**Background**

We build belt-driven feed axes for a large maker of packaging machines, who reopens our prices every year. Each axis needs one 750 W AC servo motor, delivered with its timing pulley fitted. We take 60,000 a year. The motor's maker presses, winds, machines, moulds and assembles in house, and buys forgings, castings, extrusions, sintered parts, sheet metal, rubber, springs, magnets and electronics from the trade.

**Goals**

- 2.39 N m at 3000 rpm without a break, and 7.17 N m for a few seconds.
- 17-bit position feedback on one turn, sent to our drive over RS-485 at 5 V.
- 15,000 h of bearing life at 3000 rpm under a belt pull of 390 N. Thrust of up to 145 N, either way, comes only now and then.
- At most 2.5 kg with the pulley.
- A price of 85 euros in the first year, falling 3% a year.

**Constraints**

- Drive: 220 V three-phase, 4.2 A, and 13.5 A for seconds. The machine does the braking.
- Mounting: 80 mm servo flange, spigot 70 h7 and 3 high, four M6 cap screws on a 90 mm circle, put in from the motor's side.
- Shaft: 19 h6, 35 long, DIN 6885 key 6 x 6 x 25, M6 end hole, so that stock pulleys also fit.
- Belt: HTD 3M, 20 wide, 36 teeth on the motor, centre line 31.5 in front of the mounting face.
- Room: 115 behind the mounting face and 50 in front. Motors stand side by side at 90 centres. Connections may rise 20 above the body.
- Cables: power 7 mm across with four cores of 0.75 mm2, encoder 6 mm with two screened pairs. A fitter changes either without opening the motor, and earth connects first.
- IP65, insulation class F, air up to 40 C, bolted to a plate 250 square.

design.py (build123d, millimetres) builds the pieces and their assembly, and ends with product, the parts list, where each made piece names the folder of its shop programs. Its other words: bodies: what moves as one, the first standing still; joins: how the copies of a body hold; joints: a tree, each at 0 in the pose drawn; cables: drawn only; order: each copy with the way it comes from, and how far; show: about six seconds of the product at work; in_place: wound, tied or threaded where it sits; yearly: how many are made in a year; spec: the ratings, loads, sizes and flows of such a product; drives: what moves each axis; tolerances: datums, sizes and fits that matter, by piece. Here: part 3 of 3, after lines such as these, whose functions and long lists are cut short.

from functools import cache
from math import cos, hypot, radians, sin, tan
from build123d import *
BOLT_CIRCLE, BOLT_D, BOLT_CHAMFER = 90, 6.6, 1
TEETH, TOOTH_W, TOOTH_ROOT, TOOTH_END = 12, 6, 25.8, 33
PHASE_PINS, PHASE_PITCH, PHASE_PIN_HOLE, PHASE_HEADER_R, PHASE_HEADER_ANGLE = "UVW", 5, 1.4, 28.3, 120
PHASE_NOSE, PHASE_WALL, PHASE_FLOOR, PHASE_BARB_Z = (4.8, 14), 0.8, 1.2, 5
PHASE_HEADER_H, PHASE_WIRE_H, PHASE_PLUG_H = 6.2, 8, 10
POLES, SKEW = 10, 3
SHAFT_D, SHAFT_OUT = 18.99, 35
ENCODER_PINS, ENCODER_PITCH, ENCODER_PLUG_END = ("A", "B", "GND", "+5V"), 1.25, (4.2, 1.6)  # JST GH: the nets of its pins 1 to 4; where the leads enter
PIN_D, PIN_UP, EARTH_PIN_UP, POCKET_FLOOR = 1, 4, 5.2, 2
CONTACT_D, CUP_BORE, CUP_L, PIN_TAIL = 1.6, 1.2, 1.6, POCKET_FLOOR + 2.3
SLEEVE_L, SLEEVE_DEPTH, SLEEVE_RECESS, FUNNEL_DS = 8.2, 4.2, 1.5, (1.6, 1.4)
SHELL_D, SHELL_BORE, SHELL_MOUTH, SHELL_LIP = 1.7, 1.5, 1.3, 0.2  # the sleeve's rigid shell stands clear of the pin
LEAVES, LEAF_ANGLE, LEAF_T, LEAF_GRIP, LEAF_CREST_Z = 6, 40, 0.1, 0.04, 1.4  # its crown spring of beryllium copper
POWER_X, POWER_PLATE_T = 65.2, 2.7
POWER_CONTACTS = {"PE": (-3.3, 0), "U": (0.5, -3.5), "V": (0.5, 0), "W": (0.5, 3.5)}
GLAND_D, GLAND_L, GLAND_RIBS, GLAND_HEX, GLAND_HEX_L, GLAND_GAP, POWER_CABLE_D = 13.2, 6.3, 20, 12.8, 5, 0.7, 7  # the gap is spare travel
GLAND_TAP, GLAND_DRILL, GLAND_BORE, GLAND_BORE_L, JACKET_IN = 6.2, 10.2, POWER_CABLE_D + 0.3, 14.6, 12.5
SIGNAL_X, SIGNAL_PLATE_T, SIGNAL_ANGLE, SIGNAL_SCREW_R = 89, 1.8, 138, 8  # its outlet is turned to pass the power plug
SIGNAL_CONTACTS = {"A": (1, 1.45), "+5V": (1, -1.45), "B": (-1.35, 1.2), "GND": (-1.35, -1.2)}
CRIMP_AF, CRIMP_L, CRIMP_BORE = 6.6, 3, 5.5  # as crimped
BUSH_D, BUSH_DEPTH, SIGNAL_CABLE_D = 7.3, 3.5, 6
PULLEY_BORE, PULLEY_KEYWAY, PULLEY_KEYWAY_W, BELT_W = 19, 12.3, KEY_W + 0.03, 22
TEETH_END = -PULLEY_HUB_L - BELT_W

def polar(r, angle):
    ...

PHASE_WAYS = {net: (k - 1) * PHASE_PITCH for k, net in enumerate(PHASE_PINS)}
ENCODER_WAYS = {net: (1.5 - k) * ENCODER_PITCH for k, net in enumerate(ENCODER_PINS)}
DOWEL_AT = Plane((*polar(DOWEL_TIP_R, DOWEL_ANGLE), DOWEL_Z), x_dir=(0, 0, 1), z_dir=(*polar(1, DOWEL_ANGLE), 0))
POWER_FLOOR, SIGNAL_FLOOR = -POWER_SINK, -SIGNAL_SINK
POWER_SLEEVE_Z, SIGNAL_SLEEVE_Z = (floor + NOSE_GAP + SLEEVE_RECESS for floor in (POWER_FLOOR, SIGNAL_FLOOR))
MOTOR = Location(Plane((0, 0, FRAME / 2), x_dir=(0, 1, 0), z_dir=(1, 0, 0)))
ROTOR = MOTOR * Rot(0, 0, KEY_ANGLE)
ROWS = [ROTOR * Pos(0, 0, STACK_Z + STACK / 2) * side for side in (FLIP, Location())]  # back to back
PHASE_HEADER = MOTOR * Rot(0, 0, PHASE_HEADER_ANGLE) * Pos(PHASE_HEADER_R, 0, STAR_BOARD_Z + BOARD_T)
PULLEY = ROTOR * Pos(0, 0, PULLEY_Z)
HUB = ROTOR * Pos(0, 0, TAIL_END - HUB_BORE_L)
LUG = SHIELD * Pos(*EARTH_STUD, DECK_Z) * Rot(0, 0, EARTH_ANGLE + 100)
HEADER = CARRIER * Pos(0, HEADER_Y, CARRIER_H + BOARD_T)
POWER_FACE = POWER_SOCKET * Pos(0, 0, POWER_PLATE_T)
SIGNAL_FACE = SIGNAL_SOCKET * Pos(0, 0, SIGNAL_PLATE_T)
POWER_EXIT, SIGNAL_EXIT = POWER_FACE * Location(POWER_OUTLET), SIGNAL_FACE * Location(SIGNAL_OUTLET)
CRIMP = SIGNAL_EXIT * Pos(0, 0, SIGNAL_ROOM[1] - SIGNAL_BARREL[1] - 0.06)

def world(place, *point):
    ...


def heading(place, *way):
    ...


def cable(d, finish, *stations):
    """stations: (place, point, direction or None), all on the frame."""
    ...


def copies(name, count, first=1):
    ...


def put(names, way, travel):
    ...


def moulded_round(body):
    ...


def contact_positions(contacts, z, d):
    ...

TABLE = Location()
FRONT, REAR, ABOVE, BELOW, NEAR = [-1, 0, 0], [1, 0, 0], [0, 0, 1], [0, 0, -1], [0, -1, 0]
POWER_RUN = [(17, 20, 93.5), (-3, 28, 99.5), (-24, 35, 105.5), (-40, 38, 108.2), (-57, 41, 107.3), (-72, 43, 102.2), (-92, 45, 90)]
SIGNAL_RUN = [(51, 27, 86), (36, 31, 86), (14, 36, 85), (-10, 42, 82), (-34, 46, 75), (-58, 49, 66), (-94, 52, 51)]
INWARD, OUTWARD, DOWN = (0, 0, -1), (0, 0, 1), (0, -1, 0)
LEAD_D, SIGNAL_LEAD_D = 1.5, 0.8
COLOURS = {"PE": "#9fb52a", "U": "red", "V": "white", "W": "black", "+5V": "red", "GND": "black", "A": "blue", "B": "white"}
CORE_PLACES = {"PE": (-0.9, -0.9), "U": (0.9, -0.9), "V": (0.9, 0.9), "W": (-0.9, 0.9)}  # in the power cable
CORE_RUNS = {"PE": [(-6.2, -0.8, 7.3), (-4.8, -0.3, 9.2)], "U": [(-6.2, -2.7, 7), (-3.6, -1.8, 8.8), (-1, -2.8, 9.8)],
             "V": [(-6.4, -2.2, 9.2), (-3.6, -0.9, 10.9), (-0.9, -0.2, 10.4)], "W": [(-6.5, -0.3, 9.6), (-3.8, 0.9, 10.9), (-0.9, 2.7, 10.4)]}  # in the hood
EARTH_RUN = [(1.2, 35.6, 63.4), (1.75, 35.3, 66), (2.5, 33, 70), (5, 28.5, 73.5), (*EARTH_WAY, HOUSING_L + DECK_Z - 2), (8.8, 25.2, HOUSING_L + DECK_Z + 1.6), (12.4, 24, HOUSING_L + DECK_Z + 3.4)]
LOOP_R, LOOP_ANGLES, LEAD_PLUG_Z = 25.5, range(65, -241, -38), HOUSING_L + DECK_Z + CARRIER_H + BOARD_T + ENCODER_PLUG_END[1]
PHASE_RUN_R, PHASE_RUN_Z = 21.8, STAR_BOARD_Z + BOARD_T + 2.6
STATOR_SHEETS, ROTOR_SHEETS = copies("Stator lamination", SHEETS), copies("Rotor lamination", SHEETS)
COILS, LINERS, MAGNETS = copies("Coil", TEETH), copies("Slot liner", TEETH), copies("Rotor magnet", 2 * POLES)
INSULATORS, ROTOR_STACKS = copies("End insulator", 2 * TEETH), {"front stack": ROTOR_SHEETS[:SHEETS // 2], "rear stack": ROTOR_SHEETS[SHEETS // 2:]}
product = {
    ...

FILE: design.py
    # Motor rail: the cabinet's servo drive, 220 V three-phase, 4.2 A (13.5 A peak) -> power cable 4 x 0.75 mm2 -> power plug -> leads U, V, W -> phase plug -> connection board -> 12 coils in star.
    # Earth: the long pin of the power socket -> lug on the rear shield's deck.
    # Encoder rail: the same drive, 5 V, 0.1 A -> shielded cable -> signal plug -> 4 leads (5 V, 0 V, RS-485 A and B) -> encoder board, which makes its own 3.3 V.
    # The encoder cable's screen is earthed at the drive, and ends under the crimp ring.
    # Fuses, overload trip and the stop button, which cuts the motor rail, are in the cabinet; there is no brake.
    # The encoder reports its own temperature, and the drive trips above 100 C, while the winding is still under its 155 C.
    "cables": [
        cable(POWER_CABLE_D, "black rubber", (POWER_EXIT, (0, 0, -JACKET_IN), OUTWARD), (POWER_EXIT, (0, 0, GLAND_GAP + GLAND_L + GLAND_HEX_L), OUTWARD), *[(TABLE, at, None) for at in POWER_RUN]),
        cable(SIGNAL_CABLE_D, "black rubber", (CRIMP, (0, 0, -CRIMP_L - 0.5), OUTWARD), (SIGNAL_EXIT, (0, 0, 7), OUTWARD), *[(TABLE, at, None) for at in SIGNAL_RUN]),
        # Cores from each cable's end to the sleeves of its plug
        *[cable(LEAD_D, f"{COLOURS[net]} plastic", (POWER_EXIT, (*CORE_PLACES[net], -JACKET_IN), INWARD), *[(POWER_FACE, point, None) for point in CORE_RUNS[net]],
                (POWER_FACE, (*at, POWER_SLEEVE_Z + SLEEVE_L), INWARD))
          for net, at in POWER_CONTACTS.items()],
        *[cable(SIGNAL_LEAD_D, f"{COLOURS[net]} plastic", (CRIMP, (-0.5 * (x + y), 0.9 + 0.3 * (x - y), -CRIMP_L - 0.5), INWARD),
                (SIGNAL_FACE, (x - 1.1, y + 1, 6.2 + 0.25 * (x - y)), None), (SIGNAL_FACE, (x, y, SIGNAL_SLEEVE_Z + SLEEVE_L), INWARD))
          for net, (x, y) in SIGNAL_CONTACTS.items()],
        # Leads are soldered to the sockets' pins on the bench, and their lug and plugs pass the ports
        cable(LEAD_D, f"{COLOURS['PE']} plastic", (POWER_FACE, (*POWER_CONTACTS["PE"], POWER_FLOOR - PIN_TAIL), INWARD), *[(MOTOR, point, None) for point in EARTH_RUN], (LUG, (8, 0, 1.7), (-1, 0, 0))),
        *[cable(LEAD_D, f"{COLOURS[net]} plastic", (POWER_FACE, (*POWER_CONTACTS[net], POWER_FLOOR - PIN_TAIL), INWARD), (MOTOR, (POWER_CONTACTS[net][1], 32.6, PHASE_RUN_Z - 1.2), None),
                *[(MOTOR, (*polar(r, angle), PHASE_RUN_Z + 1.7 * rise), None) for r, angle, rise in ((26.5, 86 - 5 * k, 0.3 - 0.3 * k), (PHASE_RUN_R, 97, 1.3 - k), (PHASE_RUN_R + 0.8, PHASE_HEADER_ANGLE - 5 + 2 * way, 2.4 - 0.6 * k))],
                (PHASE_HEADER, (-PHASE_NOSE[0] / 2, way, PHASE_WIRE_H), (1, 0, 0)))
          for k, (net, way) in enumerate(PHASE_WAYS.items(), -1)],
        *[cable(SIGNAL_LEAD_D, f"{COLOURS[net]} plastic", (SIGNAL_FACE, (*SIGNAL_CONTACTS[net], SIGNAL_FLOOR - PIN_TAIL), INWARD),
                *[(MOTOR, (*polar(LOOP_R + way, angle), min(SIGNAL_X + SIGNAL_CONTACTS[net][0] + k, LEAD_PLUG_Z)), None) for k, angle in enumerate(LOOP_ANGLES)],
                (HEADER, (0.6 * way - 3.5, 10 + 0.8 * way, ENCODER_PLUG_END[1]), None), (HEADER, (way, *ENCODER_PLUG_END), DOWN))
          for net, way in ENCODER_WAYS.items()],
    ],
    "order": [
        {"put": ["Housing-1"]},
        *put(["Stator dowel-1"], heading(MOTOR, *DOWEL_AT.z_dir), 8),
        {"group": "connection board", "steps": [{"put": ["Connection board-1"]}, *put(["Phase header-1"], REAR, 8)]},
        {"group": "stator", "steps": [  # the chain lies open and straight for lining and winding, and is drawn shut
            {"put": STATOR_SHEETS[:1]}, *put(STATOR_SHEETS[1:], REAR, 2),
            {"put": LINERS, "from": REAR, "travel": 45},
            {"put": INSULATORS[:TEETH], "from": FRONT, "travel": 10}, {"put": INSULATORS[TEETH:], "from": REAR, "travel": 10},
            {"put": copies("Coil pin", 2 * TEETH), "from": REAR, "travel": 10},
            {"put": COILS, "in_place": "wound"},
            *put(["@connection board"], REAR, 10)]},
        *put(["@stator"], REAR, 70),
        {"put": ["Potting-1"], "in_place": "poured"},
        {"put": ["Front bearing outer ring-1", "Front bearing inner ring-1"], "from": REAR, "travel": 80},
        *put(["Bore circlip-1"], REAR, 70),
        *[{"group": name, "steps": [{"put": stack[:1]}, *put(stack[1:], way, 2)]} for (name, stack), way in zip(ROTOR_STACKS.items(), (FRONT, REAR))],
        {"group": "rotor", "steps": [
            {"put": ["Shaft-1"]}, *put(["Rotor end plate-1", "@front stack", "@rear stack"], REAR, 70),
            *[{"put": [magnet], "from": heading(ROWS[k // POLES], *polar(1, SKEW / 2 + 360 / POLES * k), 0), "travel": 10} for k, magnet in enumerate(MAGNETS)],
            *put(["Magnet sleeve-1", "Rotor end plate-2"], REAR, 70),
            {"put": ["Rear bearing inner ring-1", "Rear bearing outer ring-1"], "from": REAR, "travel": 25}]},
        *put(["@rotor"], REAR, 115),
        *put(["Shaft circlip-1", "Shaft seal-1"], FRONT, 42),
        moulded_round("Power socket-1"),
        *put(["Port O-ring-1", "@power socket", "Hood O-ring-1"], ABOVE, 15),
        {"put": copies("Power socket screw", 2), "from": ABOVE, "travel": 10},
        *put(["Phase lead plug-1"], REAR, 12),
        {"group": "shield", "steps": [{"put": ["Rear shield-1"]}, *put(["Shield O-ring-1", "Wave washer-1", "Bearing O-ring-1"], FRONT, 15)]},
        *put(["@shield"], REAR, 25),
        {"put": copies("Shield screw", 4), "from": REAR, "travel": 20},
        *put(["Earth lug-1", "Earth washer-1", "Earth screw-1"], REAR, 15),
        {"group": "magnet hub", "steps": [{"put": ["Magnet hub-1"]}, *put(["Encoder magnet-1"], REAR, 5)]},
        *put(["@magnet hub"], REAR, 10), *put(["Hub set screw-1"], heading(HUB, 1, 0, 0), 8), *put(["Encoder carrier-1"], REAR, 15),
        {"put": copies("Carrier screw", 2), "from": REAR, "travel": 20},
        {"group": "encoder board", "steps": [{"put": ["Encoder board-1"]}, *put(["Encoder header-1"], REAR, 5)]},
        *put(["@encoder board"], REAR, 10),
        {"put": copies("Board screw", 3), "from": REAR, "travel": 10},
        *put(["Encoder lead plug-1"], ABOVE, 8),
        moulded_round("Signal socket-1"),
        {"group": "cover", "steps": [{"put": ["Encoder cover-1"]}, *put(["Signal O-ring-1", "@signal socket", "Signal O-ring-2"], ABOVE, 12),
                                     {"put": copies("Signal socket screw", 2), "from": ABOVE, "travel": 10}]},
        *put(["Cover O-ring-1", "@cover"], REAR, 25),
        *[{"put": copies(name, 4), "from": REAR, "travel": 38} for name in ("Cover washer", "Cover screw")],
        moulded_round("Signal insert-1"),
        {"group": "signal plug", "steps": [{"put": ["Signal hood-1"]}, *put(["Cable bush-1"], heading(SIGNAL_EXIT, 0, 0, 1), 8), *put(["Crimp ring-1", "@signal insert"], BELOW, 10)]},
        *put(["@signal plug"], ABOVE, 20),
        {"put": copies("Signal plug screw", 2), "from": ABOVE, "travel": 22},
        moulded_round("Power insert-1"),
        {"group": "power plug", "steps": [{"put": ["Power hood-1"]}, *put(["@power insert"], BELOW, 12), *put(["Gland ring-1", "Gland collet-1", "Gland nut-1"], heading(POWER_EXIT, 0, 0, 1), 12)]},
        *put(["@power plug"], ABOVE, 20),
        {"put": copies("Power plug screw", 2), "from": ABOVE, "travel": 22},
        {"put": ["Nameplate-1", "Caution label-1"], "from": NEAR, "travel": 10},
        *put(["Key-1"], heading(ROTOR, 1, 0, 0), 10),
        {"group": "pulley", "steps": [{"put": ["Pulley core-1"]}, *put(["Pulley hub-1"], REAR, 20), *put(["Pulley flange-1"], FRONT, 8)]},
        *put(["@pulley"], FRONT, 40), *put(["Key set screw-1"], heading(ROTOR, 1, 0, 0), 12), *put(["Pulley screw-1"], heading(ROTOR, 0, -1, 0), 14),
    ],
    # Pins and sleeves meet within what the crown springs follow
    "tolerances": {
        "Power socket": contact_positions(POWER_CONTACTS, POWER_PLATE_T + POWER_FLOOR - POCKET_FLOOR + 0.4, PIN_D),
        "Signal socket": contact_positions(SIGNAL_CONTACTS, SIGNAL_PLATE_T + SIGNAL_FLOOR - POCKET_FLOOR + 0.4, PIN_D),
        "Power insert": contact_positions(POWER_CONTACTS, POWER_SLEEVE_Z + LEAF_CREST_Z, SHELL_D),
        "Signal insert": contact_positions(SIGNAL_CONTACTS, SIGNAL_SLEEVE_Z + LEAF_CREST_Z, SHELL_D),
    },
    "show": [{"move": {"shaft": 180}, "seconds": 1}, {"move": {"shaft": -90}, "seconds": 1.2}, {"move": {"shaft": 1080}, "seconds": 2.6}, {"move": {"shaft": 0}, "seconds": 1.6}],
    "spec": {
        "grams": 2180,
        "volts": 220, "watts": 750, "ip": 65,
        "mates": [["Housing-1", f"PCD {BOLT_CIRCLE}"]],
        # Peak torque, belt pull and thrust
        "loads": [{"joint": "shaft", "newton_metres": 7.17}, {"on": "Pulley core-1", "newtons": 390, "way": [0, 0, -1], "at": world(PULLEY, 0, 0, TEETH_END + BELT_W / 2)},
                  {"on": "Shaft-1", "newtons": 145, "way": REAR, "at": world(MOTOR, 0, 0, -SHAFT_OUT)}],
    },
}
